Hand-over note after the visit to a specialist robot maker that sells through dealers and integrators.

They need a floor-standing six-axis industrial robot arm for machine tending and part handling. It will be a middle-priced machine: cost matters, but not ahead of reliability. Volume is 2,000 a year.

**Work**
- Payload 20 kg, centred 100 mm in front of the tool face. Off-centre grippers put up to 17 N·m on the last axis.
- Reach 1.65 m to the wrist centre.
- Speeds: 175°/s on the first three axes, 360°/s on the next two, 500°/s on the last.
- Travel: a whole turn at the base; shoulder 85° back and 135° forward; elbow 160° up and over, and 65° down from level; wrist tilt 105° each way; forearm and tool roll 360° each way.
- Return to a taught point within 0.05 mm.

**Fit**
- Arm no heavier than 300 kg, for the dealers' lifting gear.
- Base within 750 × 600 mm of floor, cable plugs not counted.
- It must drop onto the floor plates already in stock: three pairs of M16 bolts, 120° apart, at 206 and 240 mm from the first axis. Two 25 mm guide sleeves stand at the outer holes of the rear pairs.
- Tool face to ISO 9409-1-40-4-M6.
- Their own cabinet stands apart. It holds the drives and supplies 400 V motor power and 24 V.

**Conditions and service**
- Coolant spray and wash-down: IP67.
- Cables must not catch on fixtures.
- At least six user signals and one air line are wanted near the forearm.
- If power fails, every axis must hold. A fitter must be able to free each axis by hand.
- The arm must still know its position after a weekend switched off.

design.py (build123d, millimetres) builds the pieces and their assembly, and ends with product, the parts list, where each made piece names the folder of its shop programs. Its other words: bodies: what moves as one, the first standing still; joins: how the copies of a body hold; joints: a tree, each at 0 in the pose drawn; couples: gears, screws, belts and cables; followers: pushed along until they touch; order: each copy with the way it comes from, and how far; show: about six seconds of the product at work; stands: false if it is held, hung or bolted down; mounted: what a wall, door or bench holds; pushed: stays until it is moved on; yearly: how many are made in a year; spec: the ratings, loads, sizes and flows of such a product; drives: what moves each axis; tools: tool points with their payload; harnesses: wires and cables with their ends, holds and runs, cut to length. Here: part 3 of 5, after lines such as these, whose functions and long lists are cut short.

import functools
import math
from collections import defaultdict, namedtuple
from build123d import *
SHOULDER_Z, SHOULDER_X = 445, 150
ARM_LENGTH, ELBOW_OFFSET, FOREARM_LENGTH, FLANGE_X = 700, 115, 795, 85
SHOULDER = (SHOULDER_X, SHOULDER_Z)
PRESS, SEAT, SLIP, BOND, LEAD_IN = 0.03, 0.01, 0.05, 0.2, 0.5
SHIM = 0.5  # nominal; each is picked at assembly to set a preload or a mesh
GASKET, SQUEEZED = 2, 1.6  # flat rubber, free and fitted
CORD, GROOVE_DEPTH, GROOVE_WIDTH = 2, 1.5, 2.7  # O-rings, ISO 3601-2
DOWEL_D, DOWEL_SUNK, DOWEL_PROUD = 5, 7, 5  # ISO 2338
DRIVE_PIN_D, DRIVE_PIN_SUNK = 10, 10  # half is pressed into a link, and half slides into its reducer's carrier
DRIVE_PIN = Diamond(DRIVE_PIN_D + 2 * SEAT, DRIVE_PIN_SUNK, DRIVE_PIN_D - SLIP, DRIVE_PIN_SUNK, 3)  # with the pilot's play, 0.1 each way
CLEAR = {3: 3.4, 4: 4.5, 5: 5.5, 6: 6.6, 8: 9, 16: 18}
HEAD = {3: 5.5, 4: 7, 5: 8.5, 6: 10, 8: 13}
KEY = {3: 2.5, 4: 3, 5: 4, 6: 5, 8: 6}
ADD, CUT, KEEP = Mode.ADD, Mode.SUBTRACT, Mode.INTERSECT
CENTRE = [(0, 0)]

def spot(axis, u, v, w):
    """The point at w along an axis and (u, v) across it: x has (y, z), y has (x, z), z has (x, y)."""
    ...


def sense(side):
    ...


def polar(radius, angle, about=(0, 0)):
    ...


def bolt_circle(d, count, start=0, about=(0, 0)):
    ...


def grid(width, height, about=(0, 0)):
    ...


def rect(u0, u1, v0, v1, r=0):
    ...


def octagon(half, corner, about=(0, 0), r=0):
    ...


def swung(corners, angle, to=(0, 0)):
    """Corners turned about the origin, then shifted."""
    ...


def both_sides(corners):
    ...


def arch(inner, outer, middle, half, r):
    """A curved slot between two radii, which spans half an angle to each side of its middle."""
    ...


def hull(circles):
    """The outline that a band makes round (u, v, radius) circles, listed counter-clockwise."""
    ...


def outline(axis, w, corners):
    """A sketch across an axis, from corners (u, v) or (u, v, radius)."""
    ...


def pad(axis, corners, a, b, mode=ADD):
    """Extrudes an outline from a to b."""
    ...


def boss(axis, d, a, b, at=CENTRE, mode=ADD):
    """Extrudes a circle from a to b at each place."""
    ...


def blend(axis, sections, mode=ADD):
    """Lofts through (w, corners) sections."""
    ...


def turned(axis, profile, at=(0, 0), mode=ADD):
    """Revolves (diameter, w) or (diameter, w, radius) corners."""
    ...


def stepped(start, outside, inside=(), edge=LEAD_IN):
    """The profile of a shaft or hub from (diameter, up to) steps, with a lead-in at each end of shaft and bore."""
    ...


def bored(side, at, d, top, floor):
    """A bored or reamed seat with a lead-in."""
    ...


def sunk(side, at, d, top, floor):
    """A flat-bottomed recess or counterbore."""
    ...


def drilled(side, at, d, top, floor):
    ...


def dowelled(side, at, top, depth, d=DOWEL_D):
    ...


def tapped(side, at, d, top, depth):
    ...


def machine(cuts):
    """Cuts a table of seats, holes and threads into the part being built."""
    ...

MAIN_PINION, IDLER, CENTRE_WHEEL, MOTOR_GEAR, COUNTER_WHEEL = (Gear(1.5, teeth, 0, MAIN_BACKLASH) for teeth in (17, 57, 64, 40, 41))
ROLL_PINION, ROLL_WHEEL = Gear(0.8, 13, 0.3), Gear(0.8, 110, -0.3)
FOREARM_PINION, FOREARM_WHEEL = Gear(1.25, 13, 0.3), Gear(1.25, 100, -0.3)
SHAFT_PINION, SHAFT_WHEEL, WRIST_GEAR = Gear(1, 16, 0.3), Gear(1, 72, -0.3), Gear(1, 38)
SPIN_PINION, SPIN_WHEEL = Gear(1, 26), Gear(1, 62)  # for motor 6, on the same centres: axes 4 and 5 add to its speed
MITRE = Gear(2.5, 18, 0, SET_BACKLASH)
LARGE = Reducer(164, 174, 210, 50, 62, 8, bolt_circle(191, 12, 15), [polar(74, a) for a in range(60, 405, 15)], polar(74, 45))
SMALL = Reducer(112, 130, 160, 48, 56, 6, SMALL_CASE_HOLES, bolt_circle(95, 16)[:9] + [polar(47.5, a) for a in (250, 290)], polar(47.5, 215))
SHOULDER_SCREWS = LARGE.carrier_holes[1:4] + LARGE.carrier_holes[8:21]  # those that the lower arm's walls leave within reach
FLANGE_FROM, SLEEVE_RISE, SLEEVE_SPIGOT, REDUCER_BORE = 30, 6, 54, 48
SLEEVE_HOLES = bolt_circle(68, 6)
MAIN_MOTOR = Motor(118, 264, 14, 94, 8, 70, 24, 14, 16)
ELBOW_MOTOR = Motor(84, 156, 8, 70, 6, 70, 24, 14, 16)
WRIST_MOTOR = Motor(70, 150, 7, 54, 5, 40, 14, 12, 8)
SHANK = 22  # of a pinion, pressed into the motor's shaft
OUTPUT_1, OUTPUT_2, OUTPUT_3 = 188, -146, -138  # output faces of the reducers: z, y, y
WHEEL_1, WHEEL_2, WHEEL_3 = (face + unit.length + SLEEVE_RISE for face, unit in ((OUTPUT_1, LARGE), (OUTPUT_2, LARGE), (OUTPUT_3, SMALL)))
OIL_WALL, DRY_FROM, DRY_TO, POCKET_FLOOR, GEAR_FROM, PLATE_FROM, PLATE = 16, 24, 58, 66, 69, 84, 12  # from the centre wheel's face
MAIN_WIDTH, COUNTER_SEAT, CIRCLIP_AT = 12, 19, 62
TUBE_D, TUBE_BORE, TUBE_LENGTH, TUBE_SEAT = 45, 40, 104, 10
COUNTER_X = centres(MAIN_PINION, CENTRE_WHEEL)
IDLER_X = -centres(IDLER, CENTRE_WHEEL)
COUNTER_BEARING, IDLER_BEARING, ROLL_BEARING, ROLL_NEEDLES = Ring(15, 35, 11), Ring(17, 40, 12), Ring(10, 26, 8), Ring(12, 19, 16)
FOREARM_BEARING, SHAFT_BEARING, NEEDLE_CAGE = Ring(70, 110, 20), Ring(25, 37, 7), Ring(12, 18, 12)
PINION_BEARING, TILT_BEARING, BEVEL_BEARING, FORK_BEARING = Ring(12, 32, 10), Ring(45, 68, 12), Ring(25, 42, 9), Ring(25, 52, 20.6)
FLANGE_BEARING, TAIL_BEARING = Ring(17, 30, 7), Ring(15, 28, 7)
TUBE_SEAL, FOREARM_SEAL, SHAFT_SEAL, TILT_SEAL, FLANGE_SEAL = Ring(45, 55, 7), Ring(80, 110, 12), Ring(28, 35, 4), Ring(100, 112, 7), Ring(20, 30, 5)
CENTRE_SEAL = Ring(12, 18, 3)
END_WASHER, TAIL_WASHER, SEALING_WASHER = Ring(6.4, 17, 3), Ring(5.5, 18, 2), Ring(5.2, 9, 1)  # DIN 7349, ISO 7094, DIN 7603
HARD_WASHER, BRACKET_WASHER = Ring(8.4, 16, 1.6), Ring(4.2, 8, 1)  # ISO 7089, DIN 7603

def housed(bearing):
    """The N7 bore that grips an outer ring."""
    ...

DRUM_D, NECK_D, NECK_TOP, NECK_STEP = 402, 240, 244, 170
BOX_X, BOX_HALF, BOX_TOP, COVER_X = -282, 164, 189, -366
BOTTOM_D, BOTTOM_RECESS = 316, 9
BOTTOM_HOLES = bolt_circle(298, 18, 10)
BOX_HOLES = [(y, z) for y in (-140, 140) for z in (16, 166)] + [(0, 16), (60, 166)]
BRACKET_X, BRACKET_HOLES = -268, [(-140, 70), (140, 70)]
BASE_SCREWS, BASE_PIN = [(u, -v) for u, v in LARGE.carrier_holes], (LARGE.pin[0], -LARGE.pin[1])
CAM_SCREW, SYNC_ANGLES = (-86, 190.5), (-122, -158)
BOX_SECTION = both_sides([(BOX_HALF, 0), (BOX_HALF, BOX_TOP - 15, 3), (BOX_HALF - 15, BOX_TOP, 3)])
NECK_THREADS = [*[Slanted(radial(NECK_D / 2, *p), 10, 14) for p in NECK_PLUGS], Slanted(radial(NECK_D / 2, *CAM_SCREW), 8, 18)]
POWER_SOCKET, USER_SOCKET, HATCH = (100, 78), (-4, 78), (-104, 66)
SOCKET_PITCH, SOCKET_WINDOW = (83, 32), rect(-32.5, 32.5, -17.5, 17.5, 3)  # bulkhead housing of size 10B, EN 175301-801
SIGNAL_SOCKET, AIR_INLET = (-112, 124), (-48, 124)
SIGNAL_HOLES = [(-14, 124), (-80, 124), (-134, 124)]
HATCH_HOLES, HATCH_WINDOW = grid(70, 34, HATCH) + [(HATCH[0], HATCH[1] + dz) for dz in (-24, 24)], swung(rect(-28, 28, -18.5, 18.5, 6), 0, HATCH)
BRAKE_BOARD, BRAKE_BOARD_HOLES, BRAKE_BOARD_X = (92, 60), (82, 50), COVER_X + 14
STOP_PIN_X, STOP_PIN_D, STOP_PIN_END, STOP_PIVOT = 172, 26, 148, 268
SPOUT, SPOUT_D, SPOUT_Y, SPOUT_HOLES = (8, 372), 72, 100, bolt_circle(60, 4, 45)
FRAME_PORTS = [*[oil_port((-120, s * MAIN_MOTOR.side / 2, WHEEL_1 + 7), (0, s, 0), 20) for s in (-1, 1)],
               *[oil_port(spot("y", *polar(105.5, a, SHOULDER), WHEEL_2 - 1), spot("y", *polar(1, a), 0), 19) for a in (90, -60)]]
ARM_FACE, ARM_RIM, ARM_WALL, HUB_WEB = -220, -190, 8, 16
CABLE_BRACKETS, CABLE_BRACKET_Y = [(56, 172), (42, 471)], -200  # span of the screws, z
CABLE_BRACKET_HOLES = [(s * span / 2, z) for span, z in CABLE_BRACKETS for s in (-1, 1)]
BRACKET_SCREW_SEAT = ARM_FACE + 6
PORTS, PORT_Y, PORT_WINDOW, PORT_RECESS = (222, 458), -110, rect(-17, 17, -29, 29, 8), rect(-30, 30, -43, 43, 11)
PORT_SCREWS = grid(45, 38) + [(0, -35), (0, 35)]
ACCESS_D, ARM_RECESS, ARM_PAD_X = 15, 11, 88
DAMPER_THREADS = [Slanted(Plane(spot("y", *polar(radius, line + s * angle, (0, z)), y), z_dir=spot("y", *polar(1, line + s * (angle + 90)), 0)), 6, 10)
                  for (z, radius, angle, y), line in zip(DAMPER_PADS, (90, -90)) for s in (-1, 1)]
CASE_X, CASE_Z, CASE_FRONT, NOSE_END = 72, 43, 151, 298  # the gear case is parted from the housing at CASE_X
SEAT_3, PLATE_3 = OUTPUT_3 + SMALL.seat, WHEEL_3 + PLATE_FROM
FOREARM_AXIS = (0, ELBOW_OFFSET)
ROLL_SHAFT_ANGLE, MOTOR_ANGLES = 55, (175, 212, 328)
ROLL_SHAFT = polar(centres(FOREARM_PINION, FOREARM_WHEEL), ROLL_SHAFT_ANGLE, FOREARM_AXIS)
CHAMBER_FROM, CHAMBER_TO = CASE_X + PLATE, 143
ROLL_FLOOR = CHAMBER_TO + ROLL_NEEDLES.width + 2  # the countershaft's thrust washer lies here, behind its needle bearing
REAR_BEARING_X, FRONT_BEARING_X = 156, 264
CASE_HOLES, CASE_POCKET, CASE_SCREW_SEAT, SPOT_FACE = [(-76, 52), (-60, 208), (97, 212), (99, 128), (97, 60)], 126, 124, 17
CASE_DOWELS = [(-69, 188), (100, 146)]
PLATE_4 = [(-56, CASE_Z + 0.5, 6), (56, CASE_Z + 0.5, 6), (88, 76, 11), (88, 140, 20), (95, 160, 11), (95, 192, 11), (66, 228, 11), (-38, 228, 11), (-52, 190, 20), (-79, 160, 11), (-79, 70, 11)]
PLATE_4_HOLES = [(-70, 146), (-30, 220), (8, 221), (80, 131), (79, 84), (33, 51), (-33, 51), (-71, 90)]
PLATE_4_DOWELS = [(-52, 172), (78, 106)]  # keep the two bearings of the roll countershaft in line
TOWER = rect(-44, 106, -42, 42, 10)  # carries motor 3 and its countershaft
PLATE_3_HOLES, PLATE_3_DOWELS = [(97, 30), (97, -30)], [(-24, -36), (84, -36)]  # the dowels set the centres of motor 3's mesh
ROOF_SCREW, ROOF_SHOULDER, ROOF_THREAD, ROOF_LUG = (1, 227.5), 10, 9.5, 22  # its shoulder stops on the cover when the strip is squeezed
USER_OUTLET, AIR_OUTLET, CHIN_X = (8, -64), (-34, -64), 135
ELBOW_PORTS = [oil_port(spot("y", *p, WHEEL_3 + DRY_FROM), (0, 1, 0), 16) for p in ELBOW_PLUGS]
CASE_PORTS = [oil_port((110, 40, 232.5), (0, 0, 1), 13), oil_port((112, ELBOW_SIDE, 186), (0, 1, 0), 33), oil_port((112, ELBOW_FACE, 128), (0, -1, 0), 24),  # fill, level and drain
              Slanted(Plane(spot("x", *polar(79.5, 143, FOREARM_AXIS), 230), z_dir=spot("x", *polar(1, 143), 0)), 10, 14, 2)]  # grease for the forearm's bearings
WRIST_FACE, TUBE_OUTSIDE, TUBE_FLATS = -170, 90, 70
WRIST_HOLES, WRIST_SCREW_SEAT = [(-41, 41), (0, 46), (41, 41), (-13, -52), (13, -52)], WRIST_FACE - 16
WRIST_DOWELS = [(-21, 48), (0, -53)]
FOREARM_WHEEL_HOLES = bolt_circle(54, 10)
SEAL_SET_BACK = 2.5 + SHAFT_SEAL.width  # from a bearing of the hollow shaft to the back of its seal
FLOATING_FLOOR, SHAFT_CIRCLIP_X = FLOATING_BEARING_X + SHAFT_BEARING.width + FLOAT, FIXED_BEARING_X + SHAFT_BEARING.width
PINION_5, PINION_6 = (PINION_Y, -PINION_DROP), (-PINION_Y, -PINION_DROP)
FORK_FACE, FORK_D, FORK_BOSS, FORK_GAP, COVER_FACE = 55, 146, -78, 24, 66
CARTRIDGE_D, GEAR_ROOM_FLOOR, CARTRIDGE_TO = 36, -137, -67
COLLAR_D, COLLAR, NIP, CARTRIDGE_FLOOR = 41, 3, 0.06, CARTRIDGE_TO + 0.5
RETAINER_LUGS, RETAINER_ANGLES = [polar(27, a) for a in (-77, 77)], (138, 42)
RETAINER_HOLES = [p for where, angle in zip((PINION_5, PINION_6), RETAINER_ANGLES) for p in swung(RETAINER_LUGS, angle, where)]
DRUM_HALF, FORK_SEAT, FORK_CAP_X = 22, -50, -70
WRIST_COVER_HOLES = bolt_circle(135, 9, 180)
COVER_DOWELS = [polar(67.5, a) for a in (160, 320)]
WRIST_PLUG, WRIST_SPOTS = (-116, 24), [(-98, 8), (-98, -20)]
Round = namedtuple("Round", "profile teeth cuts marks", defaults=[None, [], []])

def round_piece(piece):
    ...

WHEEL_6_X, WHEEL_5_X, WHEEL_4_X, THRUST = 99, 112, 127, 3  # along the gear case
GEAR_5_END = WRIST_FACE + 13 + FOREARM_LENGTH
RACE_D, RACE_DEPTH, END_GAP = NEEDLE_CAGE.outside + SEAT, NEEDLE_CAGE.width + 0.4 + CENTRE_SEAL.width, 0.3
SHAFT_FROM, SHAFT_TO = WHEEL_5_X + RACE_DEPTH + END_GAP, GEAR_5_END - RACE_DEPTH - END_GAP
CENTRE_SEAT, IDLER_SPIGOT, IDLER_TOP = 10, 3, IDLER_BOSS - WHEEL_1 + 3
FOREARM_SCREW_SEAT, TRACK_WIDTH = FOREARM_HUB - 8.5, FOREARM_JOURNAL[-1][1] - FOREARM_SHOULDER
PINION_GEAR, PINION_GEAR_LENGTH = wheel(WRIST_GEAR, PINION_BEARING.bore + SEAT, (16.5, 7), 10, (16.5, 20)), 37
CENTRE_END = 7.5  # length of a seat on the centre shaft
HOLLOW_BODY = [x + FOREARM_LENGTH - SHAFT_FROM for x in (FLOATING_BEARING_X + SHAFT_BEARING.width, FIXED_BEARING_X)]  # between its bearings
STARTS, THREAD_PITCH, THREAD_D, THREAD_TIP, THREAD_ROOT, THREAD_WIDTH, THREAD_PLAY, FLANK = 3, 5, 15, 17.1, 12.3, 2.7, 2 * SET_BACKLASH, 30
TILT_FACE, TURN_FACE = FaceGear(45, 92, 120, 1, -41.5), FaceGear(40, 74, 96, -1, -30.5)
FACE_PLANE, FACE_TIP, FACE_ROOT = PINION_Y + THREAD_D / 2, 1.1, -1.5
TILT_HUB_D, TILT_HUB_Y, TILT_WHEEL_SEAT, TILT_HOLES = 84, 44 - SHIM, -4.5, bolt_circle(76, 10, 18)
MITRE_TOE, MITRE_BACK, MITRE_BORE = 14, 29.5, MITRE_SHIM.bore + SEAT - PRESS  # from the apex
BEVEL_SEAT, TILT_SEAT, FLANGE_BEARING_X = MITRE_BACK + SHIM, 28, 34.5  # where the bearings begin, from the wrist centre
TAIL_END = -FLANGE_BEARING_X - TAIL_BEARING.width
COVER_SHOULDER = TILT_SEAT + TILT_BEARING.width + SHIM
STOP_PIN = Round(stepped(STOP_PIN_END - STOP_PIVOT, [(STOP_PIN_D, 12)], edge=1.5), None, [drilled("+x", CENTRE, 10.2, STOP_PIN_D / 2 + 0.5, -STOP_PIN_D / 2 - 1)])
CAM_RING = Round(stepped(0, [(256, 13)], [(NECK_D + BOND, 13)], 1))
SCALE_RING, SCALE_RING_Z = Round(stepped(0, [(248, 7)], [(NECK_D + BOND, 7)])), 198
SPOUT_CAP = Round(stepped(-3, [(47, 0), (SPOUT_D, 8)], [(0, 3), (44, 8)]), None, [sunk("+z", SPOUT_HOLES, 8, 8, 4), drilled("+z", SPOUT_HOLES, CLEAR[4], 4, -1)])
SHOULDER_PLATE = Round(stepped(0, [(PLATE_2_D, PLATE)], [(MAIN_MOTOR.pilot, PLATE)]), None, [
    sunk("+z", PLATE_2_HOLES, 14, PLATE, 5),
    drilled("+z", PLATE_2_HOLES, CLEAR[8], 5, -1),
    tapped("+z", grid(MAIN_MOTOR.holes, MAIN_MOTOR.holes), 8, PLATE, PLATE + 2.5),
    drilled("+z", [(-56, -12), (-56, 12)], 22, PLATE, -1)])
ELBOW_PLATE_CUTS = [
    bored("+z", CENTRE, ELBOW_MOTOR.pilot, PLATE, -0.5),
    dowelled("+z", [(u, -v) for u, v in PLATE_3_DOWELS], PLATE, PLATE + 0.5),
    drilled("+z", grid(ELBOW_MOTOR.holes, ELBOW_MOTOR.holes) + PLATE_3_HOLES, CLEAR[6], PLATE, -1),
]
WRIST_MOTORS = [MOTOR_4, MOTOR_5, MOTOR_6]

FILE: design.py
WRIST_PLATE_CUTS = [
    bored("+z", WRIST_MOTORS, WRIST_MOTOR.pilot, PLATE, -0.5),
    bored("+z", [ROLL_SHAFT], housed(ROLL_BEARING), PLATE, PLATE - ROLL_BEARING.width),
    sunk("+z", [ROLL_SHAFT], 21, PLATE - ROLL_BEARING.width, PLATE - ROLL_BEARING.width - 1),
    dowelled("+z", PLATE_4_DOWELS, PLATE, DOWEL_PROUD + 0.5),
    tapped("-z", [p for at in WRIST_MOTORS for p in grid(WRIST_MOTOR.holes, WRIST_MOTOR.holes, at)], 5, 0, 8.3),  # blind, as oil lies behind
    drilled("+z", PLATE_4_HOLES, CLEAR[5], PLATE, -1),
    sunk("-z", PLATE_4_HOLES, 9.5, 0, 5.5),
]


def make_stop_pin():
    return round_piece(STOP_PIN)


def make_cam_ring():
    return round_piece(CAM_RING)


def make_scale_ring():
    return round_piece(SCALE_RING)


def make_spout_cap():
    return round_piece(SPOUT_CAP)


def make_shoulder_motor_plate():
    return round_piece(SHOULDER_PLATE)


def make_elbow_motor_plate():
    with BuildPart() as plate:
        pad("z", TOWER, 0, PLATE)
        machine(ELBOW_PLATE_CUTS)
    return plate.part


def make_wrist_motor_plate():
    with BuildPart() as plate:
        extrude(Face(outline("z", 0, PLATE_4).outer_wire().offset_2d(-SLIP)), PLATE, dir=(0, 0, 1))
        machine(WRIST_PLATE_CUTS)
    return plate.part


# A piece cut from sheet: outline, thickness, holes or threads, and perhaps a window.
Flat = namedtuple("Flat", "corners thickness cuts window", defaults=[None])


def disc(d):
    return rect(-d / 2, d / 2, -d / 2, d / 2, d / 2)


def through(at, d, thickness):
    return drilled("+z", at, d, thickness, 0)


def flat_piece(piece):
    with BuildPart() as part:
        pad("z", piece.corners, 0, piece.thickness)
        if piece.window:
            pad("z", piece.window, 0, piece.thickness, CUT)
        if piece.cuts:
            machine(piece.cuts)
    return part.part


RESOLVER_BOARD, RESOLVER_BOARD_HOLES, RESOLVER_BOARD_AT, STANDOFF = (150, 70), (140, 60), (40, 74), 8
BATTERY_AT, BATTERY_SPAN = (-88, 70), 66
BATTERY_HOLES = [(BATTERY_AT[0] + s * BATTERY_SPAN / 2, BATTERY_AT[1]) for s in (-1, 1)]
BOTTOM_PLATE = Flat(disc(BOTTOM_D), 4, [through(BOTTOM_HOLES, CLEAR[5], 4)])
BOARD_BRACKET = Flat(both_sides([(126, 34, 4), (126, 60), (149, 60, 4), (149, 80, 4), (126, 80), (126, 114, 4)]), 3, [
    through(BRACKET_HOLES, CLEAR[5], 3), through(grid(*RESOLVER_BOARD_HOLES, RESOLVER_BOARD_AT), 4.2, 3), tapped("+z", BATTERY_HOLES, 3, 3, 4)])
SIGNAL_PLATE = Flat(rect(-142, -4, 107, 141, 16), 5, [through(SIGNAL_HOLES, CLEAR[4], 5), tapped("+z", [SIGNAL_SOCKET], 20, 5, 8), tapped("+z", [AIR_INLET], 12, 5, 8)])
BRAKE_HATCH = Flat(swung(rect(-41, 41, -30, 30, 12), 0, HATCH), 3, [through(HATCH_HOLES, CLEAR[4], 3)])  # it is unscrewed to free a brake by hand
PORT_COVER = Flat(rect(-28, 28, -41, 41, 10), 3, [through(PORT_SCREWS, CLEAR[4], 3)])
ARM_EARTH = (13, 14)  # on the cable bracket's tab
CABLE_BRACKET = Flat([(-33, -8, 3), (33, -8, 3), (33, 8, 3), (19, 8, 2), (19, 20, 4), (7, 20, 4), (7, 8, 2), (-33, 8, 3)], 5, [
    through([(-9, 0), (9, 0)], 8, 5), tapped("+z", [(u, 0) for u, _ in CABLE_BRACKET_HOLES] + [ARM_EARTH], 4, 5, 6.5)])
SYNC_MARK, SYNC_Z = Flat([(110, -26), (138, -2, 2), (138, 6, 2), (110, 22)], 6, [through(CENTRE, NECK_D + BOND, 6), through([(129, 1)], 6, 6)]), 222
CAM_DOG, CAM_DOG_ANGLE = Flat(arch(110, 138, 0, 12, 4), 6, [through(CENTRE, NECK_D + BOND, 6)]), -68
RETAINER = Flat(hull([(*RETAINER_LUGS[0], 5.5), (0, 0, COLLAR_D / 2), (*RETAINER_LUGS[1], 5.5), (0, 0, COLLAR_D / 2)]), 6, [through(CENTRE, 26, 6), through(RETAINER_LUGS, CLEAR[5], 6)])
FOREARM_SHIM = Flat(disc(68), SHIM, [through(CENTRE, 37.5, SHIM), through(FOREARM_WHEEL_HOLES, CLEAR[6], SHIM)])  # preloads the forearm's bearings
TILT_SHIM = Flat(disc(83.5), SHIM, [through(CENTRE, 66, SHIM), through(TILT_HOLES, CLEAR[4], SHIM)])  # sets the tilt wheel's mesh


def gasket(corners, holes, window=None):
    return Flat(corners, GASKET, [through(at, d, GASKET) for at, d in holes], window)


# Gaskets of the covers, at their free thickness
BOX_GASKET = gasket(both_sides([(BOX_HALF, 5), *BOX_SECTION[1:3]]), [(BOX_HOLES, CLEAR[6])], rect(-155, 155, 30, 156, 8))
BOTTOM_GASKET = gasket(BOTTOM_PLATE.corners, [(BOTTOM_HOLES, CLEAR[5]), (CENTRE, 282)])
SIGNAL_GASKET = gasket(SIGNAL_PLATE.corners, [(SIGNAL_HOLES, CLEAR[4]), ([SIGNAL_SOCKET, AIR_INLET], 24)])
PORT_GASKET = gasket(PORT_COVER.corners, [(PORT_SCREWS, CLEAR[4])], PORT_WINDOW)
SPOUT_GASKET = gasket(disc(SPOUT_D), [(SPOUT_HOLES, CLEAR[4]), (CENTRE, 48)])
HATCH_GASKET = gasket(BRAKE_HATCH.corners, [(HATCH_HOLES, CLEAR[4])], HATCH_WINDOW)


def make_bottom_plate():
    return flat_piece(BOTTOM_PLATE)


def make_board_bracket():
    return flat_piece(BOARD_BRACKET)


def make_signal_plate():
    return flat_piece(SIGNAL_PLATE)


def make_brake_hatch():
    return flat_piece(BRAKE_HATCH)


def make_port_cover():
    return flat_piece(PORT_COVER)


def make_cable_bracket():
    return flat_piece(CABLE_BRACKET)


def make_sync_mark():
    return flat_piece(SYNC_MARK)


def make_cam_dog():
    return flat_piece(CAM_DOG)


def make_cartridge_retainer():
    return flat_piece(RETAINER)


def make_forearm_shim():
    return flat_piece(FOREARM_SHIM)


def make_tilt_shim():
    return flat_piece(TILT_SHIM)


def make_box_gasket():
    return flat_piece(BOX_GASKET)


def make_bottom_gasket():
    return flat_piece(BOTTOM_GASKET)


def make_signal_gasket():
    return flat_piece(SIGNAL_GASKET)


def make_port_gasket():
    return flat_piece(PORT_GASKET)


def make_spout_gasket():
    return flat_piece(SPOUT_GASKET)


def make_hatch_gasket():
    return flat_piece(HATCH_GASKET)


def bare_board(size, holes):
    return flat_piece(Flat(rect(-size[0] / 2, size[0] / 2, -size[1] / 2, size[1] / 2), 1.6, [through(grid(*holes), 3.2, 1.6)]))


def make_resolver_board():
    return bare_board(RESOLVER_BOARD, RESOLVER_BOARD_HOLES)


def make_brake_board():
    return bare_board(BRAKE_BOARD, BRAKE_BOARD_HOLES)


# ================================================================ bought units
def carrier_cuts(unit):
    return [tapped("-z", [(u, -v) for u, v in unit.carrier_holes], 8, 0, 16), bored("-z", [(unit.pin[0], -unit.pin[1])], DRIVE_PIN_D, 0, DRIVE_PIN.proud + 0.5)]


def sleeve_cuts(unit):
    return [tapped("+z", SLEEVE_HOLES, 5, unit.length + SLEEVE_RISE, 12)]


CARRIER_RING = 72  # bore of the O-ring in a carrier's face


def face_groove(bore):
    turned("z", rect(bore, bore + 2 * GROOVE_WIDTH, 0, GROOVE_DEPTH), mode=CUT)


def make_o_ring(bore):
    with BuildPart() as ring:
        Torus((bore + CORD) / 2, CORD / 2)
    return ring.part


def make_reducer_carrier(unit):
    with BuildPart() as carrier:
        turned("z", stepped(0, [(unit.carrier - SLIP, 21), (unit.carrier - 14, unit.length - 4)], [(REDUCER_BORE, unit.length - 18), (84, unit.length - 4)]))
        face_groove(CARRIER_RING)
        machine(carrier_cuts(unit))
    return carrier.part


def make_reducer_case(unit):
    outside = [(unit.body, FLANGE_FROM), (unit.flange, unit.seat), (unit.body - SLIP, unit.seat + 2), (unit.body - 2 * GROOVE_DEPTH, unit.seat + 2 + GROOVE_WIDTH), (unit.body - SLIP, unit.length)]
    head = FLANGE_FROM + unit.screw + 1
    holes = [sunk("-z", unit.case_holes, HEAD[unit.screw] + 1, FLANGE_FROM, head), drilled("-z", unit.case_holes, CLEAR[unit.screw], head, unit.seat)]
    return round_piece(Round(stepped(4, outside, [(unit.carrier + SLIP, 21.1), (unit.carrier - 13.9, unit.length - 3.9), (80, unit.length)]), None, holes))


def make_reducer_input(unit):
    top = unit.length + SLEEVE_RISE
    return round_piece(Round(stepped(unit.length - 17.9, [(83.9, unit.length - 4), (80 - SLIP, unit.length + 0.1), (83.9, top), (SLEEVE_SPIGOT - SLIP, top + 3)], [(REDUCER_BORE, top + 3)]), None, sleeve_cuts(unit)))


def motor_rooms(motor):
    """Where the windings, the brake and the resolver end, from the flange."""
    return [round(motor.length * f) for f in (0.62, 0.8, 0.92)]


def motor_sockets(motor):
    """Mouths of the power and resolver sockets, and the way out of them."""
    if motor is MAIN_MOTOR:
        return [(56, y, 0) for y in (12, -12)], (0, 0, -1)
    if motor is ELBOW_MOTOR:
        return [(motor.side / 2, y, 70) for y in (12, -12)], (1, 0, 0)
    return [(22, y, motor.length) for y in (12, -12)], (0, 0, 1)

def make_motor_housing(motor):
    half, notch, (windings, brake, resolver) = motor.side / 2, motor.holes / 2 - HEAD[motor.screw] / 2 - 1, motor_rooms(motor)
    cross = [p for k in range(4) for p in swung([(half, notch, 2), (notch + 3, notch), (notch, notch + 3), (notch, half, 2)], 90 * k)]
    mouths, way = motor_sockets(motor)
    with BuildPart() as housing:
        pad("z", octagon(half, motor.screw, r=2), 0, motor.flange)
        pad("z", cross, motor.flange, brake + 6 if motor is ELBOW_MOTOR else motor.length)
        boss("z", 56, brake, motor.length)  # resolver cap
        boss("z", motor.pilot - SLIP, -3, 0)
        face_groove(motor.pilot + 2)
        if motor is MAIN_MOTOR:
            pad("z", rect(half - 4, half + 12, -26, 26, 3), 0, 30)  # terminal box
            boss("z", 7, motor.length, motor.length + 3, grid(2 * half - 14, 2 * notch - 14) + [(0, half - 7), (0, 7 - half)])  # lid screws
            for z in (motor.length - 58, motor.length - 8):
                extrude(Face(outline("z", z, rect(-70, 70, -70, 70)).outer_wire(), [outline("z", z, octagon(half - 0.6, 1)).outer_wire()]), 0.8, dir=(0, 0, 1), mode=CUT)  # seams
        turned("z", stepped(-3, [(motor.shaft + 0.1, 2), (motor.shaft + 12, 8), (motor.side / 2 + 1, windings), (motor.side * 0.65, brake), (motor.shaft + 14, resolver)], edge=0), mode=CUT)
        boss("z", CLEAR[motor.screw], 0, motor.flange, grid(motor.holes, motor.holes), CUT)
        with Locations(*[Plane(p, x_dir=(0, 1, 0), z_dir=way) for p in mouths]):
            Box(18.6, 10.2, 19, mode=CUT)
    return housing.part


def make_motor_rotor(motor):
    windings, _, resolver = motor_rooms(motor)
    return round_piece(Round(stepped(-motor.reach, [(motor.shaft, 8.2), (motor.side / 2, windings - 6.2), (motor.shaft, resolver - 0.1)], [(motor.socket, SHANK + 2 - motor.reach), (0, resolver - 0.1)])))


def make_sleeve(bore, outside, a, b):
    return round_piece(Round(stepped(a, [(outside, b)], [(bore, b)], 0.2)))


def make_motor_brake(motor):
    return make_sleeve(motor.shaft + 1, motor.side * 0.65, *motor_rooms(motor)[:2])


def make_motor_resolver(motor):
    return make_sleeve(motor.shaft + 1, motor.shaft + 14, *motor_rooms(motor)[1:])


# A bearing is drawn as two rings that fill its catalogue size, without the balls
def make_inner_ring(ring, share=0.32):
    return make_sleeve(ring.bore, ring.bore + share * (ring.outside - ring.bore), 0, ring.width)


def make_outer_ring(ring, share=0.32):
    return make_sleeve(ring.bore + share * (ring.outside - ring.bore) + SLIP, ring.outside, 0, ring.width)


def make_ball_cage(ring):
    return make_sleeve(ring.bore + 0.32 * (ring.outside - ring.bore) + SLIP, ring.bore + 0.66 * (ring.outside - ring.bore), 0.5, ring.width - 0.5)


def make_centre_seal():
    """At its free size: lip and rim are squeezed as it goes in."""
    d, outside, width = CENTRE_SEAL
    return round_piece(Round([(d + 1.6, 0), (outside + 0.2, 0), (outside + 0.2, width), (outside - 2, width), (outside - 2, 1.2), (d + 2.6, 1.2), (d + 1, 2.6), (d - 0.6, 2.6), (d - 0.6, 2)]))


def make_lip_seal(ring):
    """Drawn as fitted, without its garter spring"""
    d, outside, width = ring
    return round_piece(Round([(d + 2, 0), (outside, 0), (outside, width), (outside - 2.4, width), (outside - 2.4, 1.5), (d + 4, 1.5), (d + 3, width - 0.5), (d, width - 0.5), (d, width - 2)]))


def make_screw(d, length):
    """ISO 4762."""
    with BuildPart() as screw:
        turned("z", stepped(-length, [(d, 0), (HEAD[d], d)], edge=d / 10))
        pad("z", bolt_circle(KEY[d] / math.cos(math.radians(30)), 6), 0.45 * d, d, CUT)
    return screw.part


def make_button_screw(d, length):
    """ISO 7380."""
    with BuildPart() as screw:
        turned("z", [(0, -length), (0.8 * d, -length), (d, d / 10 - length), (d, 0), (1.9 * d, 0), (1.9 * d, 0.08 * d), (1.7 * d, 0.22 * d), (0.76 * d, 0.55 * d), (0, 0.55 * d)])
        pad("z", bolt_circle(0.6 * d / math.cos(math.radians(30)), 6), 0.15 * d, d, CUT)
    return screw.part


def make_roof_screw():
    """ISO 7379."""
    with BuildPart() as screw:
        turned("z", stepped(-ROOF_SHOULDER - ROOF_THREAD, [(5, -ROOF_SHOULDER), (6, 0), (10, 4.5)], edge=0.1))
        pad("z", bolt_circle(3 / math.cos(math.radians(30)), 6), 2, 4.5, CUT)
    return screw.part


def make_pipe_plug():
    """DIN 906, M10x1; its taper is drawn straight"""
    with BuildPart() as plug:
        turned("z", stepped(-8, [(10, 0)]))
        pad("z", bolt_circle(5 / math.cos(math.radians(30)), 6), -4, 0, CUT)
    return plug.part


def make_diamond_pin(pin):
    """z = 0 is the joint face; the head bears on two lands at +y and -y."""
    shoulder = math.sqrt(pin.head ** 2 - pin.land ** 2) / 2
    waist = pin.land / 2 + shoulder * math.tan(math.radians(30))
    point = waist / math.tan(math.radians(30))
    with BuildPart() as part:
        turned("z", [(0, 0), (pin.head, 0), (pin.head, pin.proud - LEAD_IN), (pin.head - 2 * LEAD_IN, pin.proud), (0, pin.proud)])
        pad("z", [(waist, 0), (0, point), (-waist, 0), (0, -point)], 0, pin.proud, KEEP)
        turned("z", [(0, -pin.sunk), (pin.shank - LEAD_IN, -pin.sunk), (pin.shank, LEAD_IN - pin.sunk), (pin.shank, 0), (0, 0)])
    return part.part


def make_shim_ring(ring):
    return round_piece(Round(rect(ring.bore + 2 * SLIP, ring.outside - 2 * SLIP, 0, ring.width)))


def make_washer(ring):
    return make_sleeve(ring.bore, ring.outside, 0, ring.width)


def make_circlip(ring):
    with BuildPart() as clip:
        turned("z", rect(ring.bore, ring.outside, 0, ring.width))
        eyes = [polar(ring.outside / 2 - 2.9, angle) for angle in (-18, 18)]
        boss("z", 5, 0, ring.width, eyes)
        boss("z", 2.5, 0, ring.width, eyes, CUT)
        pad("z", rect(0, ring.outside, -2, 2), 0, ring.width, CUT)
    return clip.part


def make_end_cap():
    return round_piece(Round(stepped(0, [(TAIL_BEARING.outside, 4)], [(TAIL_BEARING.outside - 3, 2.8), (0, 4)], 0.2)))


def make_access_cap():
    """Its head stops on the wall, and its bevelled rim takes a fingernail."""
    return round_piece(Round([(0, -2), (17, -2), (18.5, -1.2), (17.5, 0), (ACCESS_D + 0.4, 0), (ACCESS_D + 0.4, 5), (ACCESS_D - 1, 6), (0, 6)]))


def make_stud(d, height, thread, length, key=0):
    """A plug or buffer with a threaded stud."""
    with BuildPart() as stud:
        turned("z", stepped(-length, [(thread, 0), (d, height)], edge=1))
        if key:
            pad("z", bolt_circle(key / math.cos(math.radians(30)), 6), height - 3, height, CUT)
    return stud.part


SOCKET_FOOT, SOCKET_FLANGE = rect(-46.5, 46.5, -21.7, 21.7, 3), 5


def make_heavy_socket():
    """Bulkhead housing of size 10B with its insert and protective lid; z = 0 is the panel."""
    with BuildPart() as socket:
        pad("z", SOCKET_FOOT, SQUEEZED, SOCKET_FLANGE)
        pad("z", rect(-36.5, 36.5, -21.7, 21.7, 5), SOCKET_FLANGE, 20)
        blend("z", [(20, rect(-38, 38, -25, 25, 6)), (28, rect(-38, 38, -25, 25, 6)), (31, rect(-35, 35, -22, 22, 5))])
        boss("y", 7, -33, 33, [(-28, 24), (28, 24)])  # latch pegs
        pad("z", rect(-26, 26, -16, 16, 2), -8, SQUEEZED)
        boss("z", CLEAR[4], 0, SOCKET_FLANGE, grid(*SOCKET_PITCH), CUT)
    return socket.part


def make_socket_gasket():
    return flat_piece(gasket(SOCKET_FOOT, [(grid(*SOCKET_PITCH), CLEAR[4])], SOCKET_WINDOW))


SOCKET_NECK = 10


def make_panel_socket(d, flange, height, bore=0):
    """A round socket or air bulkhead that screws into its panel."""
    return round_piece(Round(stepped(-SOCKET_NECK, [(d, 0), (flange, 3), (flange - 4, height)], [(bore, 4), (flange - 12, height)])))


def make_battery():
    with BuildPart() as pack:
        pad("z", rect(-28, 28, -18, 18, 4), 0, 19)
        pad("z", rect(-38, 38, -6, 6, 3), 0, 3)
        boss("z", CLEAR[3], 0, 3, [(s * BATTERY_SPAN / 2, 0) for s in (-1, 1)], CUT)
    return pack.part


# ================================================================ where each copy stands, on which body, and in which order it goes in
FLOOR = Location()
ARM = Pos(SHOULDER_X, 0, SHOULDER_Z)
ELBOW = ARM * Pos(0, 0, ARM_LENGTH)
WRIST = ELBOW * Pos(FOREARM_LENGTH, 0, ELBOW_OFFSET)
IN_GROOVE = Pos(0, 0, GROOVE_DEPTH - CORD / 2)
PLACES, BODIES, JOINS = defaultdict(list), defaultdict(list, base=[]), []


def way(side, length=1):
    return tuple(spot(side, 0, 0, sense(side) * length))


def at(origin, side, where, level, angle=0):
    """A piece's z along a side, and its x at an angle across it."""
    return origin * Plane(spot(side, *where, level), x_dir=spot(side, *polar(1, angle), 0), z_dir=way(side)).location


def place(piece, body, location, pressed=None):
    PLACES[piece].append(location)
    copy = f"{piece}-{len(PLACES[piece])}"
    BODIES[body].append(copy)
    if pressed:
        JOINS.append([copy, pressed, "press"])
    return copy


def put(side, travel, *copies):
    return {"put": list(copies), "from": way(side), "travel": travel}


def first(*copies):
    return {"put": list(copies)}


def group(name, steps, side=None, travel=0, **how):
    return [{"group": name, "steps": steps}, {**(put(side, travel) if side else {}), "put": ["@" + name], **how}]


def screws(d, length, body, origin, side, places, level):
    """All are class 12.9 and go in with threadlocker, which also seals the threads that go through. In aluminium M8 takes 24 N m (17 kN), M6 10 N m, M5 5 N m."""
    return put(side, length + 25, *[place(f"Screw M{d}x{length}", body, at(origin, side, p, level)) for p in places])


def washers(piece, body, origin, side, places, level):
    return put(side, 40, *[place(piece, body, at(origin, side, p, level)) for p in places])


def diamond_pin(piece, body, origin, side, datum, where, level, casting):
    """Pressed in with its relief on the line to the pilot or dowel at datum."""
    return place(piece, body, at(origin, side, where, level, math.degrees(math.atan2(where[1] - datum[1], where[0] - datum[0]))), casting)


def dowels(body, origin, side, places, level, casting):
    dowel = place("Dowel", body, at(origin, side, places[0], level - sense(side) * DOWEL_SUNK), casting)
    return put(side, 20, dowel, diamond_pin("Diamond dowel", body, origin, side, *places, level, casting))


def bearing(name, location, housing, shaft):
    """Both rings, each with the (body, copy) that it is pressed to."""
    return [place(f"{name} {ring}", body, location, seat) for ring, (body, seat) in (("outer", housing), ("inner", shaft))]


def meshed(gear, mate, direction, mate_angle=0):
    """The angle of a gear that lies in that direction from its mate."""
    return direction + 180 + (180 - (mate_angle - direction) * mate.teeth) / gear.teeth


def reducer(n, name, unit, origin, side, centre, face, case_body, carrier_body):
    """Steps for a reducer with its centre wheel; side points from the output to the motor."""
    back, here, wheel_face = "-" + side[1], at(origin, side, centre, face), face + unit.length + SLEEVE_RISE
    steps = [first(place(f"{name} case", case_body, here), place(f"{name} carrier", carrier_body, here), place(f"{name} input", f"input {n}", here)),
             put(side, 30, place("Centre wheel", f"input {n}", at(origin, side, centre, wheel_face))),
             screws(5, 16, f"input {n}", origin, side, swung(SLEEVE_HOLES, 0, centre), wheel_face + 6)]
    steps += [put(side, 50, place(f"O-ring {unit.body - 2 * GROOVE_DEPTH:g}", case_body, here * Pos(0, 0, unit.seat + 2 + GROOVE_WIDTH / 2))),
              put(back, 10, place(f"O-ring {CARRIER_RING}", carrier_body, here * IN_GROOVE))]
    return [*group(f"reducer {n}", steps, back, 130), screws(unit.screw, 25, case_body, origin, back, swung(unit.case_holes, 0, centre), face + FLANGE_FROM + unit.screw + 1)]


def motor(n, name, body, here, pinion, pinion_place, cages=()):
    """Steps for a motor with its O-ring and pinion."""
    parts = [place(f"{name} {part}", body, here) for part in ("stator", "brake", "resolver")] + [place(f"{name} rotor", f"rotor {n}", here)]
    balls = [place("Wrist motor ball cage", on, here * Pos(0, 0, z)) for on, z in zip(cages, (2.1, motor_rooms(WRIST_MOTOR)[0] - 6))]
    ring = place(f"O-ring {(WRIST_MOTOR if cages else MAIN_MOTOR).pilot + 2}", body, here * IN_GROOVE)
    return [first(*parts, *balls), *[{"put": [copy], "from": tuple(pinion_place.z_axis.direction), "travel": 40} for copy in (ring, place(pinion, f"rotor {n}", pinion_place, parts[3]))]]


COUNTER_ANGLE = meshed(MAIN_PINION, CENTRE_WHEEL, 0)
ARM_PINION_ANGLE = meshed(MOTOR_GEAR, COUNTER_WHEEL, 180)
IDLER_ANGLE = meshed(IDLER, CENTRE_WHEEL, 180)


def cable_tube(n, body, origin, side, centre, wheel_face, casting):
    """Steps for a cable tube with a liner from each end."""
    here, back = at(origin, side, centre, wheel_face + OIL_WALL + TUBE_SEAT), "+" + side[1]
    tube = place("Cable tube", body, here, casting)
    liners = [put(end, 60, place("Cable liner", body, here * mouth, tube)) for end, mouth in ((back, Rot(180, 0, 0)), (side, Pos(0, 0, TUBE_LENGTH)))]
    return group(f"cable tube {n}", [first(tube), *liners], side, 80)


def countershaft(n, origin, centre, wheel_face, body, casting):
    where, spinning = (centre[0] + COUNTER_X, centre[1]), f"countershaft {n}"
    shaft = place("Countershaft", spinning, at(origin, "+y", where, wheel_face, COUNTER_ANGLE))
    front, rear = (bearing("Countershaft bearing", at(origin, "+y", where, wheel_face + w), (body, casting), (spinning, shaft)) for w in (COUNTER_SEAT, CIRCLIP_AT - COUNTER_BEARING.width))
    between = at(origin, "+y", where, wheel_face + COUNTER_SEAT + COUNTER_BEARING.width)
    stack = [first(shaft), put("+y", 70, *front), put("+y", 60, place("Inner spacer", spinning, between), place("Outer spacer", body, between)), put("+y", 40, *rear)]
    return [*cable_tube(n, body, origin, "-y", centre, wheel_face, casting),
            *group(f"countershaft {n}", stack, "+y", 130),
            put("+y", 40, place("Circlip", body, at(origin, "+y", where, wheel_face + CIRCLIP_AT))),
            put("+y", 50, place("Counter gear", spinning, at(origin, "+y", where, wheel_face + POCKET_FLOOR), shaft))]


def plugs(body, origin, ports):
    return [{"put": [place("Pipe plug", body, origin * port.mouth.location)], "from": tuple(port.mouth.z_dir), "travel": 15} for port in ports]


def base_steps():
    base = place("Base", "base", FLOOR)
    marks = [place("Sync mark", "base", at(FLOOR, "+z", (0, 0), SYNC_Z, a)) for a in SYNC_ANGLES]
    rings = [place("Cam ring", "base", Pos(0, 0, NECK_STEP)), place("Scale ring", "base", Pos(0, 0, SCALE_RING_Z))]
    dog = place("Cam dog", "base", at(FLOOR, "+z", (0, 0), NECK_STEP + 13, CAM_DOG_ANGLE))
    JOINS.extend([copy, base, "glue"] for copy in [*rings, *marks, dog])  # they carry no load
    return [first(base),
            put("+z", 80, diamond_pin("Drive pin", "base", FLOOR, "+z", (0, 0), BASE_PIN, OUTPUT_1, base)),
            *[put("+z", 90, ring) for ring in rings],
            *[{"put": [mark], "from": (*polar(1, a), 0), "travel": 20} for mark, a in zip([*marks, dog], [*SYNC_ANGLES, CAM_DOG_ANGLE])],
            *[{"put": [place("Neck plug" if hole.d == 10 else "Screw M8x16", "base", hole.mouth.location)], "from": tuple(hole.mouth.z_dir), "travel": 25} for hole in NECK_THREADS],
            put("+z", 80, place("Tube seal", "base", Pos(0, 0, OUTPUT_1 - TUBE_SEAL.width), base))]


def frame_steps():
    frame, idler_place = place("Frame", "frame", FLOOR), at(FLOOR, "+z", (IDLER_X, 0), WHEEL_1, IDLER_ANGLE)
    idler, pin = place("Idler", "idler", idler_place), place("Idler pin", "frame", idler_place, frame)
    rings = bearing("Idler bearing", idler_place, ("idler", idler), ("frame", None))  # the pin slides into the inner ring
    steps = [first(frame),
             *group("idler", [first(idler), put("-z", 30, *rings), put("-z", 20, place("Idler cap", "frame", idler_place, rings[1]))], path=[way("+x", 70), way("-z", 60)]),
             put("+z", 80, pin),
             put("+z", 60, place("Sealing washer", "frame", idler_place * Pos(0, 0, IDLER_TOP - 6))),
             {**screws(5, 35, "frame", FLOOR, "+z", [(IDLER_X, 0)], WHEEL_1 + IDLER_TOP - 5), "travel": 90},
             *cable_tube(1, "frame", FLOOR, "-z", (0, 0), WHEEL_1, frame),
             *reducer(1, "Large reducer", LARGE, FLOOR, "+z", (0, 0), OUTPUT_1, "frame", "base"),
             put("-z", 50, place("Stop pin", "stop pin", Pos(STOP_PIN_X, 0, STOP_PIVOT))),
             put("+x", 90, place("Stop pin pivot", "frame", at(FLOOR, "+x", (0, STOP_PIVOT), 144), frame)),
             *plugs("frame", FLOOR, FRAME_PORTS)]
    return [*group("frame", steps, "+z", 120),
            screws(8, 30, "base", FLOOR, "-z", BASE_SCREWS, OUTPUT_1 - HUB_WEB),
            *countershaft(2, FLOOR, SHOULDER, WHEEL_2, "frame", frame),
            *reducer(2, "Large reducer", LARGE, FLOOR, "+y", SHOULDER, OUTPUT_2, "frame", "lower arm")]


def lower_arm_steps():
    arm = place("Lower arm", "lower arm", ARM)
    steps = [first(arm), put("+y", 50, *[place("Tube seal", "lower arm", at(ARM, "+y", (0, z), face - TUBE_SEAL.width), arm) for z, face in ((0, OUTPUT_2), (ARM_LENGTH, OUTPUT_3))])]
    steps.append(put("+y", 50, *[diamond_pin("Drive pin", "lower arm", joint, "+y", (0, 0), unit.pin, face, arm) for joint, unit, face in ((ARM, LARGE, OUTPUT_2), (ELBOW, SMALL, OUTPUT_3))]))
    steps += [{"put": [place("Damper", "lower arm", ARM * hole.mouth.location)], "from": tuple(hole.mouth.z_dir), "travel": 20} for hole in DAMPER_THREADS]
    for (_, z), port in zip(CABLE_BRACKETS, PORTS):
        swing = {"at": tuple((ARM * Pos(-33, CABLE_BRACKET_Y + 3, z)).position), "axis": way("+z"), "angle": 90}
        steps.append({"put": [place("Cable bracket", "lower arm", at(ARM, "+y", (0, z), CABLE_BRACKET_Y))], "turn": swing, "path": [(31, 0, port - z), way("+y", 120)]})
    steps += [washers("Bracket washer", "lower arm", ARM, "-y", CABLE_BRACKET_HOLES, BRACKET_SCREW_SEAT),
              screws(4, 20, "lower arm", ARM, "-y", CABLE_BRACKET_HOLES, BRACKET_SCREW_SEAT - BRACKET_WASHER.width)]
    steps.append(put("+y", 110, place("Arm earth screw", "lower arm", PLACES["Cable bracket"][1] * Pos(*ARM_EARTH, CABLE_BRACKET.thickness + 1))))
    return [*group("lower arm", steps, "-y", 80), screws(8, 30, "lower arm", ARM, "-y", SHOULDER_SCREWS, OUTPUT_2 - HUB_WEB)]


def elbow_steps():
    housing, flange = place("Elbow housing", "elbow", ELBOW), PLATE_3 + PLATE
    steps = [first(housing),
             dowels("elbow", ELBOW, "+x", CASE_DOWELS, CASE_X, housing),
             dowels("elbow", ELBOW, "+y", PLATE_3_DOWELS, PLATE_3, housing),
             *plugs("elbow", ELBOW, ELBOW_PORTS),
             *countershaft(3, ELBOW, (0, 0), WHEEL_3, "elbow", housing),
             *reducer(3, "Small reducer", SMALL, ELBOW, "+y", (0, 0), OUTPUT_3, "elbow", "lower arm"),
             put("+y", 130, place("Elbow motor plate", "elbow", at(ELBOW, "+y", (0, 0), PLATE_3))),
             screws(6, 25, "elbow", ELBOW, "+y", PLATE_3_HOLES, flange),
             *group("motor 3", motor(3, "Elbow motor", "elbow", at(ELBOW, "+y", (0, 0), flange, 180), "Arm pinion", at(ELBOW, "-y", (0, 0), flange - ELBOW_MOTOR.reach, ARM_PINION_ANGLE)), "+y", 130),
             screws(6, 30, "elbow", ELBOW, "+y", grid(ELBOW_MOTOR.holes, ELBOW_MOTOR.holes), flange + ELBOW_MOTOR.flange),
             put("+x", 40, place("Round socket", "elbow", at(ELBOW, "+x", USER_OUTLET, CHIN_X + 3)), place("Air fitting", "elbow", at(ELBOW, "+x", AIR_OUTLET, CHIN_X + 3)))]
    return [*group("elbow", steps, "+y", 80), screws(8, 30, "lower arm", ELBOW, "-y", SMALL.carrier_holes, OUTPUT_3 - HUB_WEB)]


def forearm_steps():
    def on_axis(x, side="+x"):
        return at(ELBOW, side, FOREARM_AXIS, x)

    front = SHAFT_CIRCLIP_X + FOREARM_LENGTH
    case, forearm = place("Gear case", "elbow", ELBOW), place("Forearm", "forearm", WRIST)
    hollow, centre = place("Hollow shaft", "hollow shaft", on_axis(SHAFT_FROM)), place("Centre shaft", "centre shaft", on_axis(WHEEL_5_X - THRUST - CENTRE_END))
    roll = place("Roll countershaft", "countershaft 4", at(ELBOW, "+x", ROLL_SHAFT, CHAMBER_FROM, meshed(FOREARM_PINION, FOREARM_WHEEL, ROLL_SHAFT_ANGLE)))
    plate = place("Wrist motor plate", "elbow", at(ELBOW, "+x", (0, 0), CASE_X))
    strip = place("Case strip", "elbow", ELBOW)
    shoulders = [(side, SHAFT_FROM + w) for side, w in zip(("-x", "+x"), HOLLOW_BODY)]
    JOINS.append([strip, case, "glue"])
    steps = [first(case), put("-z", 3, strip), *plugs("elbow", ELBOW, CASE_PORTS),
             put("+x", 60, *bearing("Forearm bearing", on_axis(FRONT_BEARING_X), ("elbow", case), ("forearm", forearm))),
             put("+x", 30, place("Forearm seal", "elbow", on_axis(NOSE_END, "-x"), case)),
             *group("forearm tube", [first(forearm), put("-x", 160, place("Seal track", "forearm", on_axis(FRONT_BEARING_X + FOREARM_BEARING.width), forearm))], "+x", 180),
             put("-x", 110, *bearing("Forearm bearing", on_axis(REAR_BEARING_X), ("elbow", case), ("forearm", forearm))),
             put("-x", 100, place("Forearm seal", "elbow", on_axis(CHAMBER_TO + FOREARM_SEAL.width, "-x"), case)),
             put("-x", 600, hollow),
             # Seals and bearings go on over the shaft's ends, in sight.
             *[put(side, 110, place("Shaft seal", "forearm", on_axis(x - sense(side) * SEAL_SET_BACK, side), forearm)) for side, x in shoulders],
             *[put(side, 110, *bearing("Shaft bearing", on_axis(x, side), ("forearm", seat), ("hollow shaft", hollow))) for (side, x), seat in zip(shoulders, (None, forearm))],
             put("+x", 40, place("Shaft circlip", "forearm", on_axis(front))),
             put("-x", 100, place("Roll thrust washer", "elbow", at(ELBOW, "-x", ROLL_SHAFT, ROLL_FLOOR))),
             put("-x", 100, place("Roll needle bearing", "elbow", at(ELBOW, "+x", ROLL_SHAFT, CHAMBER_TO), case)),
             dowels("elbow", ELBOW, "-x", PLATE_4_DOWELS, CHAMBER_FROM, case),
             put("-x", 100, place("Forearm shim", "forearm", on_axis(REAR_BEARING_X))),
             put("-x", 100, place("Forearm gear", "forearm", on_axis(WHEEL_4_X))),
             screws(6, 20, "forearm", ELBOW, "-x", swung(FOREARM_WHEEL_HOLES, 0, FOREARM_AXIS), WHEEL_4_X + FOREARM_SCREW_SEAT),
             put("-x", 100, place("Hollow shaft wheel", "hollow shaft", on_axis(WHEEL_5_X), hollow)),
             put("+x", 30, place("Hollow shaft gear", "hollow shaft", on_axis(front), hollow)),
             put("-x", 600, centre),
             put("+x", 40, place("Centre seal", "hollow shaft", on_axis(GEAR_5_END - RACE_DEPTH), "Hollow shaft gear-1")),  # keeps the wrist's oil in
             put("-x", 70, place("Centre seal", "hollow shaft", on_axis(WHEEL_5_X + RACE_DEPTH, "-x"), "Hollow shaft wheel-1")),  # keeps the gear chamber's oil in
             put("-x", 70, place("Needle cage", "needle cages", on_axis(WHEEL_5_X + 0.2))),
             put("+x", 70, place("Needle cage", "needle cages", on_axis(GEAR_5_END - NEEDLE_CAGE.width - 0.2))),
             *[put(side, 60, place("Thrust washer", "centre shaft", on_axis(x))) for side, x in (("-x", WHEEL_5_X - THRUST), ("+x", GEAR_5_END + 0.1))],
             put("-x", 60, place("Centre shaft wheel", "centre shaft", on_axis(WHEEL_6_X), centre)),
             put("+x", 30, place("Centre shaft gear", "centre shaft", on_axis(GEAR_5_END + THRUST), centre)),
             *group("countershaft 4", [first(roll), put("-x", 50, place("Roll gear", "countershaft 4", at(ELBOW, "+x", ROLL_SHAFT, CHAMBER_FROM), roll))], "-x", 100),
             *group("motor plate", [first(plate), put("+x", 20, *bearing("Roll bearing", at(ELBOW, "-x", ROLL_SHAFT, CHAMBER_FROM), ("elbow", plate), ("countershaft 4", roll)))], "-x", 50),
             screws(5, 16, "elbow", ELBOW, "-x", PLATE_4_HOLES, CASE_X + 5.5)]
    pinions = [("Roll motor pinion", meshed(ROLL_PINION, ROLL_WHEEL, MOTOR_ANGLES[0]), ["rotor 4", "rotor 4"]),
               ("Tilt motor pinion", meshed(SHAFT_PINION, SHAFT_WHEEL, MOTOR_ANGLES[1]), ["cages 5", "cages 5"]),
               ("Turn motor pinion", meshed(SPIN_PINION, SPIN_WHEEL, MOTOR_ANGLES[2]), ["front cage 6", "rear cage 6"])]
    for n, where, (pinion, angle, cages) in zip((4, 5, 6), WRIST_MOTORS, pinions):
        steps += group(f"motor {n}", motor(n, "Wrist motor", "elbow", at(ELBOW, "-x", where, CASE_X, -90 if n == 4 else 90), pinion, at(ELBOW, "+x", where, CHAMBER_FROM, angle), cages), "-x", 80)
        steps.append(screws(5, 14, "elbow", ELBOW, "-x", grid(WRIST_MOTOR.holes, WRIST_MOTOR.holes, where), CASE_X - WRIST_MOTOR.flange))
    return [*group("forearm", steps, "+x", 200),
            washers("Hard washer", "elbow", ELBOW, "+x", CASE_HOLES, CASE_SCREW_SEAT),
            screws(8, 70, "elbow", ELBOW, "+x", CASE_HOLES, CASE_SCREW_SEAT + HARD_WASHER.width)]

def wrist_steps():
    def centred(side, level=0, angle=0):
        return at(WRIST, side, (0, 0), level, angle)

    fork, cover = place("Wrist fork", "forearm", WRIST), place("Wrist cover", "forearm", centred("+y"))
    tilt, flange = place("Tilt housing", "tilt housing", centred("+y")), place("Tool flange", "flange", centred("+x"))
    bevel, gear_end = place("Bevel shaft", "bevel shaft", centred("-y")), GEAR_ROOM_FLOOR - PINION_GEAR_LENGTH
    inner = [first(tilt),
             put("-y", 30, *bearing("Bevel bearing", centred("+y", -BEVEL_SEAT - BEVEL_BEARING.width), ("tilt housing", tilt), ("bevel shaft", bevel))),
             put("-y", 40, bevel),
             put("+y", 90, place("Mitre shim", "bevel shaft", centred("-y", -MITRE_BACK))),
             put("+y", 90, place("Mitre gear", "bevel shaft", centred("-y", 0, 180), bevel)),
             put("-y", 40, place("Turn wheel", "bevel shaft", centred("+y", -FACE_PLANE), bevel)),
             put("-y", 30, *bearing("Fork bearing", centred("-y", FORK_SEAT), ("forearm", fork), ("bevel shaft", bevel))),
             put("+x", 40, *bearing("Flange bearing", centred("+x", FLANGE_BEARING_X), ("tilt housing", tilt), ("flange", flange))),
             put("+x", 30, place("Flange seal", "tilt housing", centred("-x", 47.5), tilt))]
    steps = [first(fork),
             dowels("forearm", WRIST, "-x", WRIST_DOWELS, WRIST_FACE, fork),
             dowels("forearm", WRIST, "+y", COVER_DOWELS, FORK_FACE, fork),
             put("+y", 140, place("Mesh shim", "forearm", centred("-y", FORK_SEAT - FORK_BEARING.width))),
             put("+y", 100, place("Tilt seal", "forearm", centred("-y", TILT_SEAL.width - DRUM_HALF), fork)),
             *group("tilt housing", inner, "+y", 140),  # the fork is warmed, so the bearing drops in
             # The second mitre gear is held through the open side; a stud in the flange's tail draws the shaft into it.
             put("+y", 90, place("Mitre gear", "flange", centred("-x", 0, 180 + 180 / MITRE.teeth), flange)),
             put("+y", 90, place("Mitre shim", "flange", centred("+x", -MITRE_TOE))),
             put("+x", 130, flange),
             put("-x", 150, place("Tail spacer", "flange", centred("-x", -MITRE_BACK))),
             put("-x", 150, *bearing("Tail bearing", centred("+x", TAIL_END), ("tilt housing", tilt), ("flange", flange))),
             put("-x", 150, place("Tail washer", "flange", centred("-x", TAIL_END))),
             put("-x", 160, place("Tail screw", "flange", centred("-x", TAIL_END - TAIL_WASHER.width))),
             put("-x", 150, place("End cap", "tilt housing", centred("-x", -44), tilt)),
             put("-x", 120, place("Fork cap", "forearm", centred("-x", FORK_CAP_X), fork)),
             put("+y", 60, place("Tilt seal", "forearm", centred("+y", DRUM_HALF - TILT_SEAL.width), fork)),
             put("+y", 50, *bearing("Tilt bearing", centred("+y", TILT_SEAT), ("tilt housing", tilt), ("forearm", cover))),
             put("+y", 40, place("Tilt shim", "tilt housing", centred("+y", TILT_HUB_Y))),
             put("+y", 40, place("Tilt wheel", "tilt housing", centred("-y", FACE_PLANE))),
             screws(4, 12, "tilt housing", WRIST, "+y", TILT_HOLES, FACE_PLANE + 9.5),
             put("+y", 50, place("Preload shim", "forearm", centred("-y", COVER_SHOULDER))),
             put("+y", 50, cover),
             screws(4, 12, "forearm", WRIST, "+y", WRIST_COVER_HOLES, FORK_FACE + 4),
             put("+y", 30, place("Oil plug", "forearm", at(WRIST, "+y", WRIST_PLUG, 54)))]
    for n, piece, gear, where, cages in ((5, "Tilt pinion", TILT_FACE, PINION_5, "pinion 5"), (6, "Turn pinion", TURN_FACE, PINION_6, "pinion cages 6")):
        body, direction = f"pinion {n}", math.degrees(math.atan2(where[1], where[0]))
        sleeve, pinion = place("Pinion cartridge", "forearm", at(WRIST, "+x", where, GEAR_ROOM_FLOOR)), place(piece, body, at(WRIST, "+x", where, CARTRIDGE_TO, 90 - 90 * gear.hand))
        seats = [at(WRIST, "+x", where, x) for x in (CARTRIDGE_TO - PINION_BEARING.width, GEAR_ROOM_FLOOR)]
        front, rear = ([*bearing("Pinion bearing", here, ("forearm", sleeve), (body, pinion)), place("Pinion bearing cage", cages, here)] for here in seats)
        loaded = [put("+x", 20, *front), put("+x", 120, pinion), put("-x", 110, place("Pinion spacer", body, seats[1] * Pos(0, 0, PINION_BEARING.width))), put("-x", 60, *rear)]
        steps += group(f"cartridge {n}", [first(sleeve), *loaded], path=[way("-x", 30), way("-x", 130)], lead=gear.hand * STARTS * THREAD_PITCH, at=tuple(seats[1].position))
        spur = at(WRIST, "+x", where, gear_end, meshed(WRIST_GEAR, WRIST_GEAR, direction)) if n == 5 else at(WRIST, "-x", where, GEAR_ROOM_FLOOR, meshed(WRIST_GEAR, WRIST_GEAR, direction))
        place("Pinion gear", body, spur, pinion)
    retainer_face = GEAR_ROOM_FLOOR - NIP - RETAINER.thickness
    steps += [put("-x", 60, *[place("Cartridge retainer", "forearm", at(WRIST, "+x", where, retainer_face, angle)) for where, angle in zip((PINION_5, PINION_6), RETAINER_ANGLES)]),
              screws(5, 16, "forearm", WRIST, "-x", RETAINER_HOLES, retainer_face),
              put("-x", 50, "Pinion gear-1", "Pinion gear-2")]
    for n, where in ((5, PINION_5), (6, PINION_6)):
        steps += [put("-x", 20, place("End washer", f"pinion {n}", at(WRIST, "-x", where, gear_end))), screws(6, 12, f"pinion {n}", WRIST, "-x", [where], gear_end - END_WASHER.width)]
    rows = ((WRIST_HOLES[:3], "+z"), (WRIST_HOLES[3:], "-z"))
    return [*group("wrist", steps, "+x", 60),
            *[{**washers("Hard washer", "forearm", WRIST, "-x", row, WRIST_SCREW_SEAT), "from": way(out)} for row, out in rows],
            *[{"put": screws(8, 35, "forearm", WRIST, "-x", row, WRIST_SCREW_SEAT - HARD_WASHER.width)["put"], "path": [way("-x", 35.5), way(out, 40)]} for row, out in rows]]
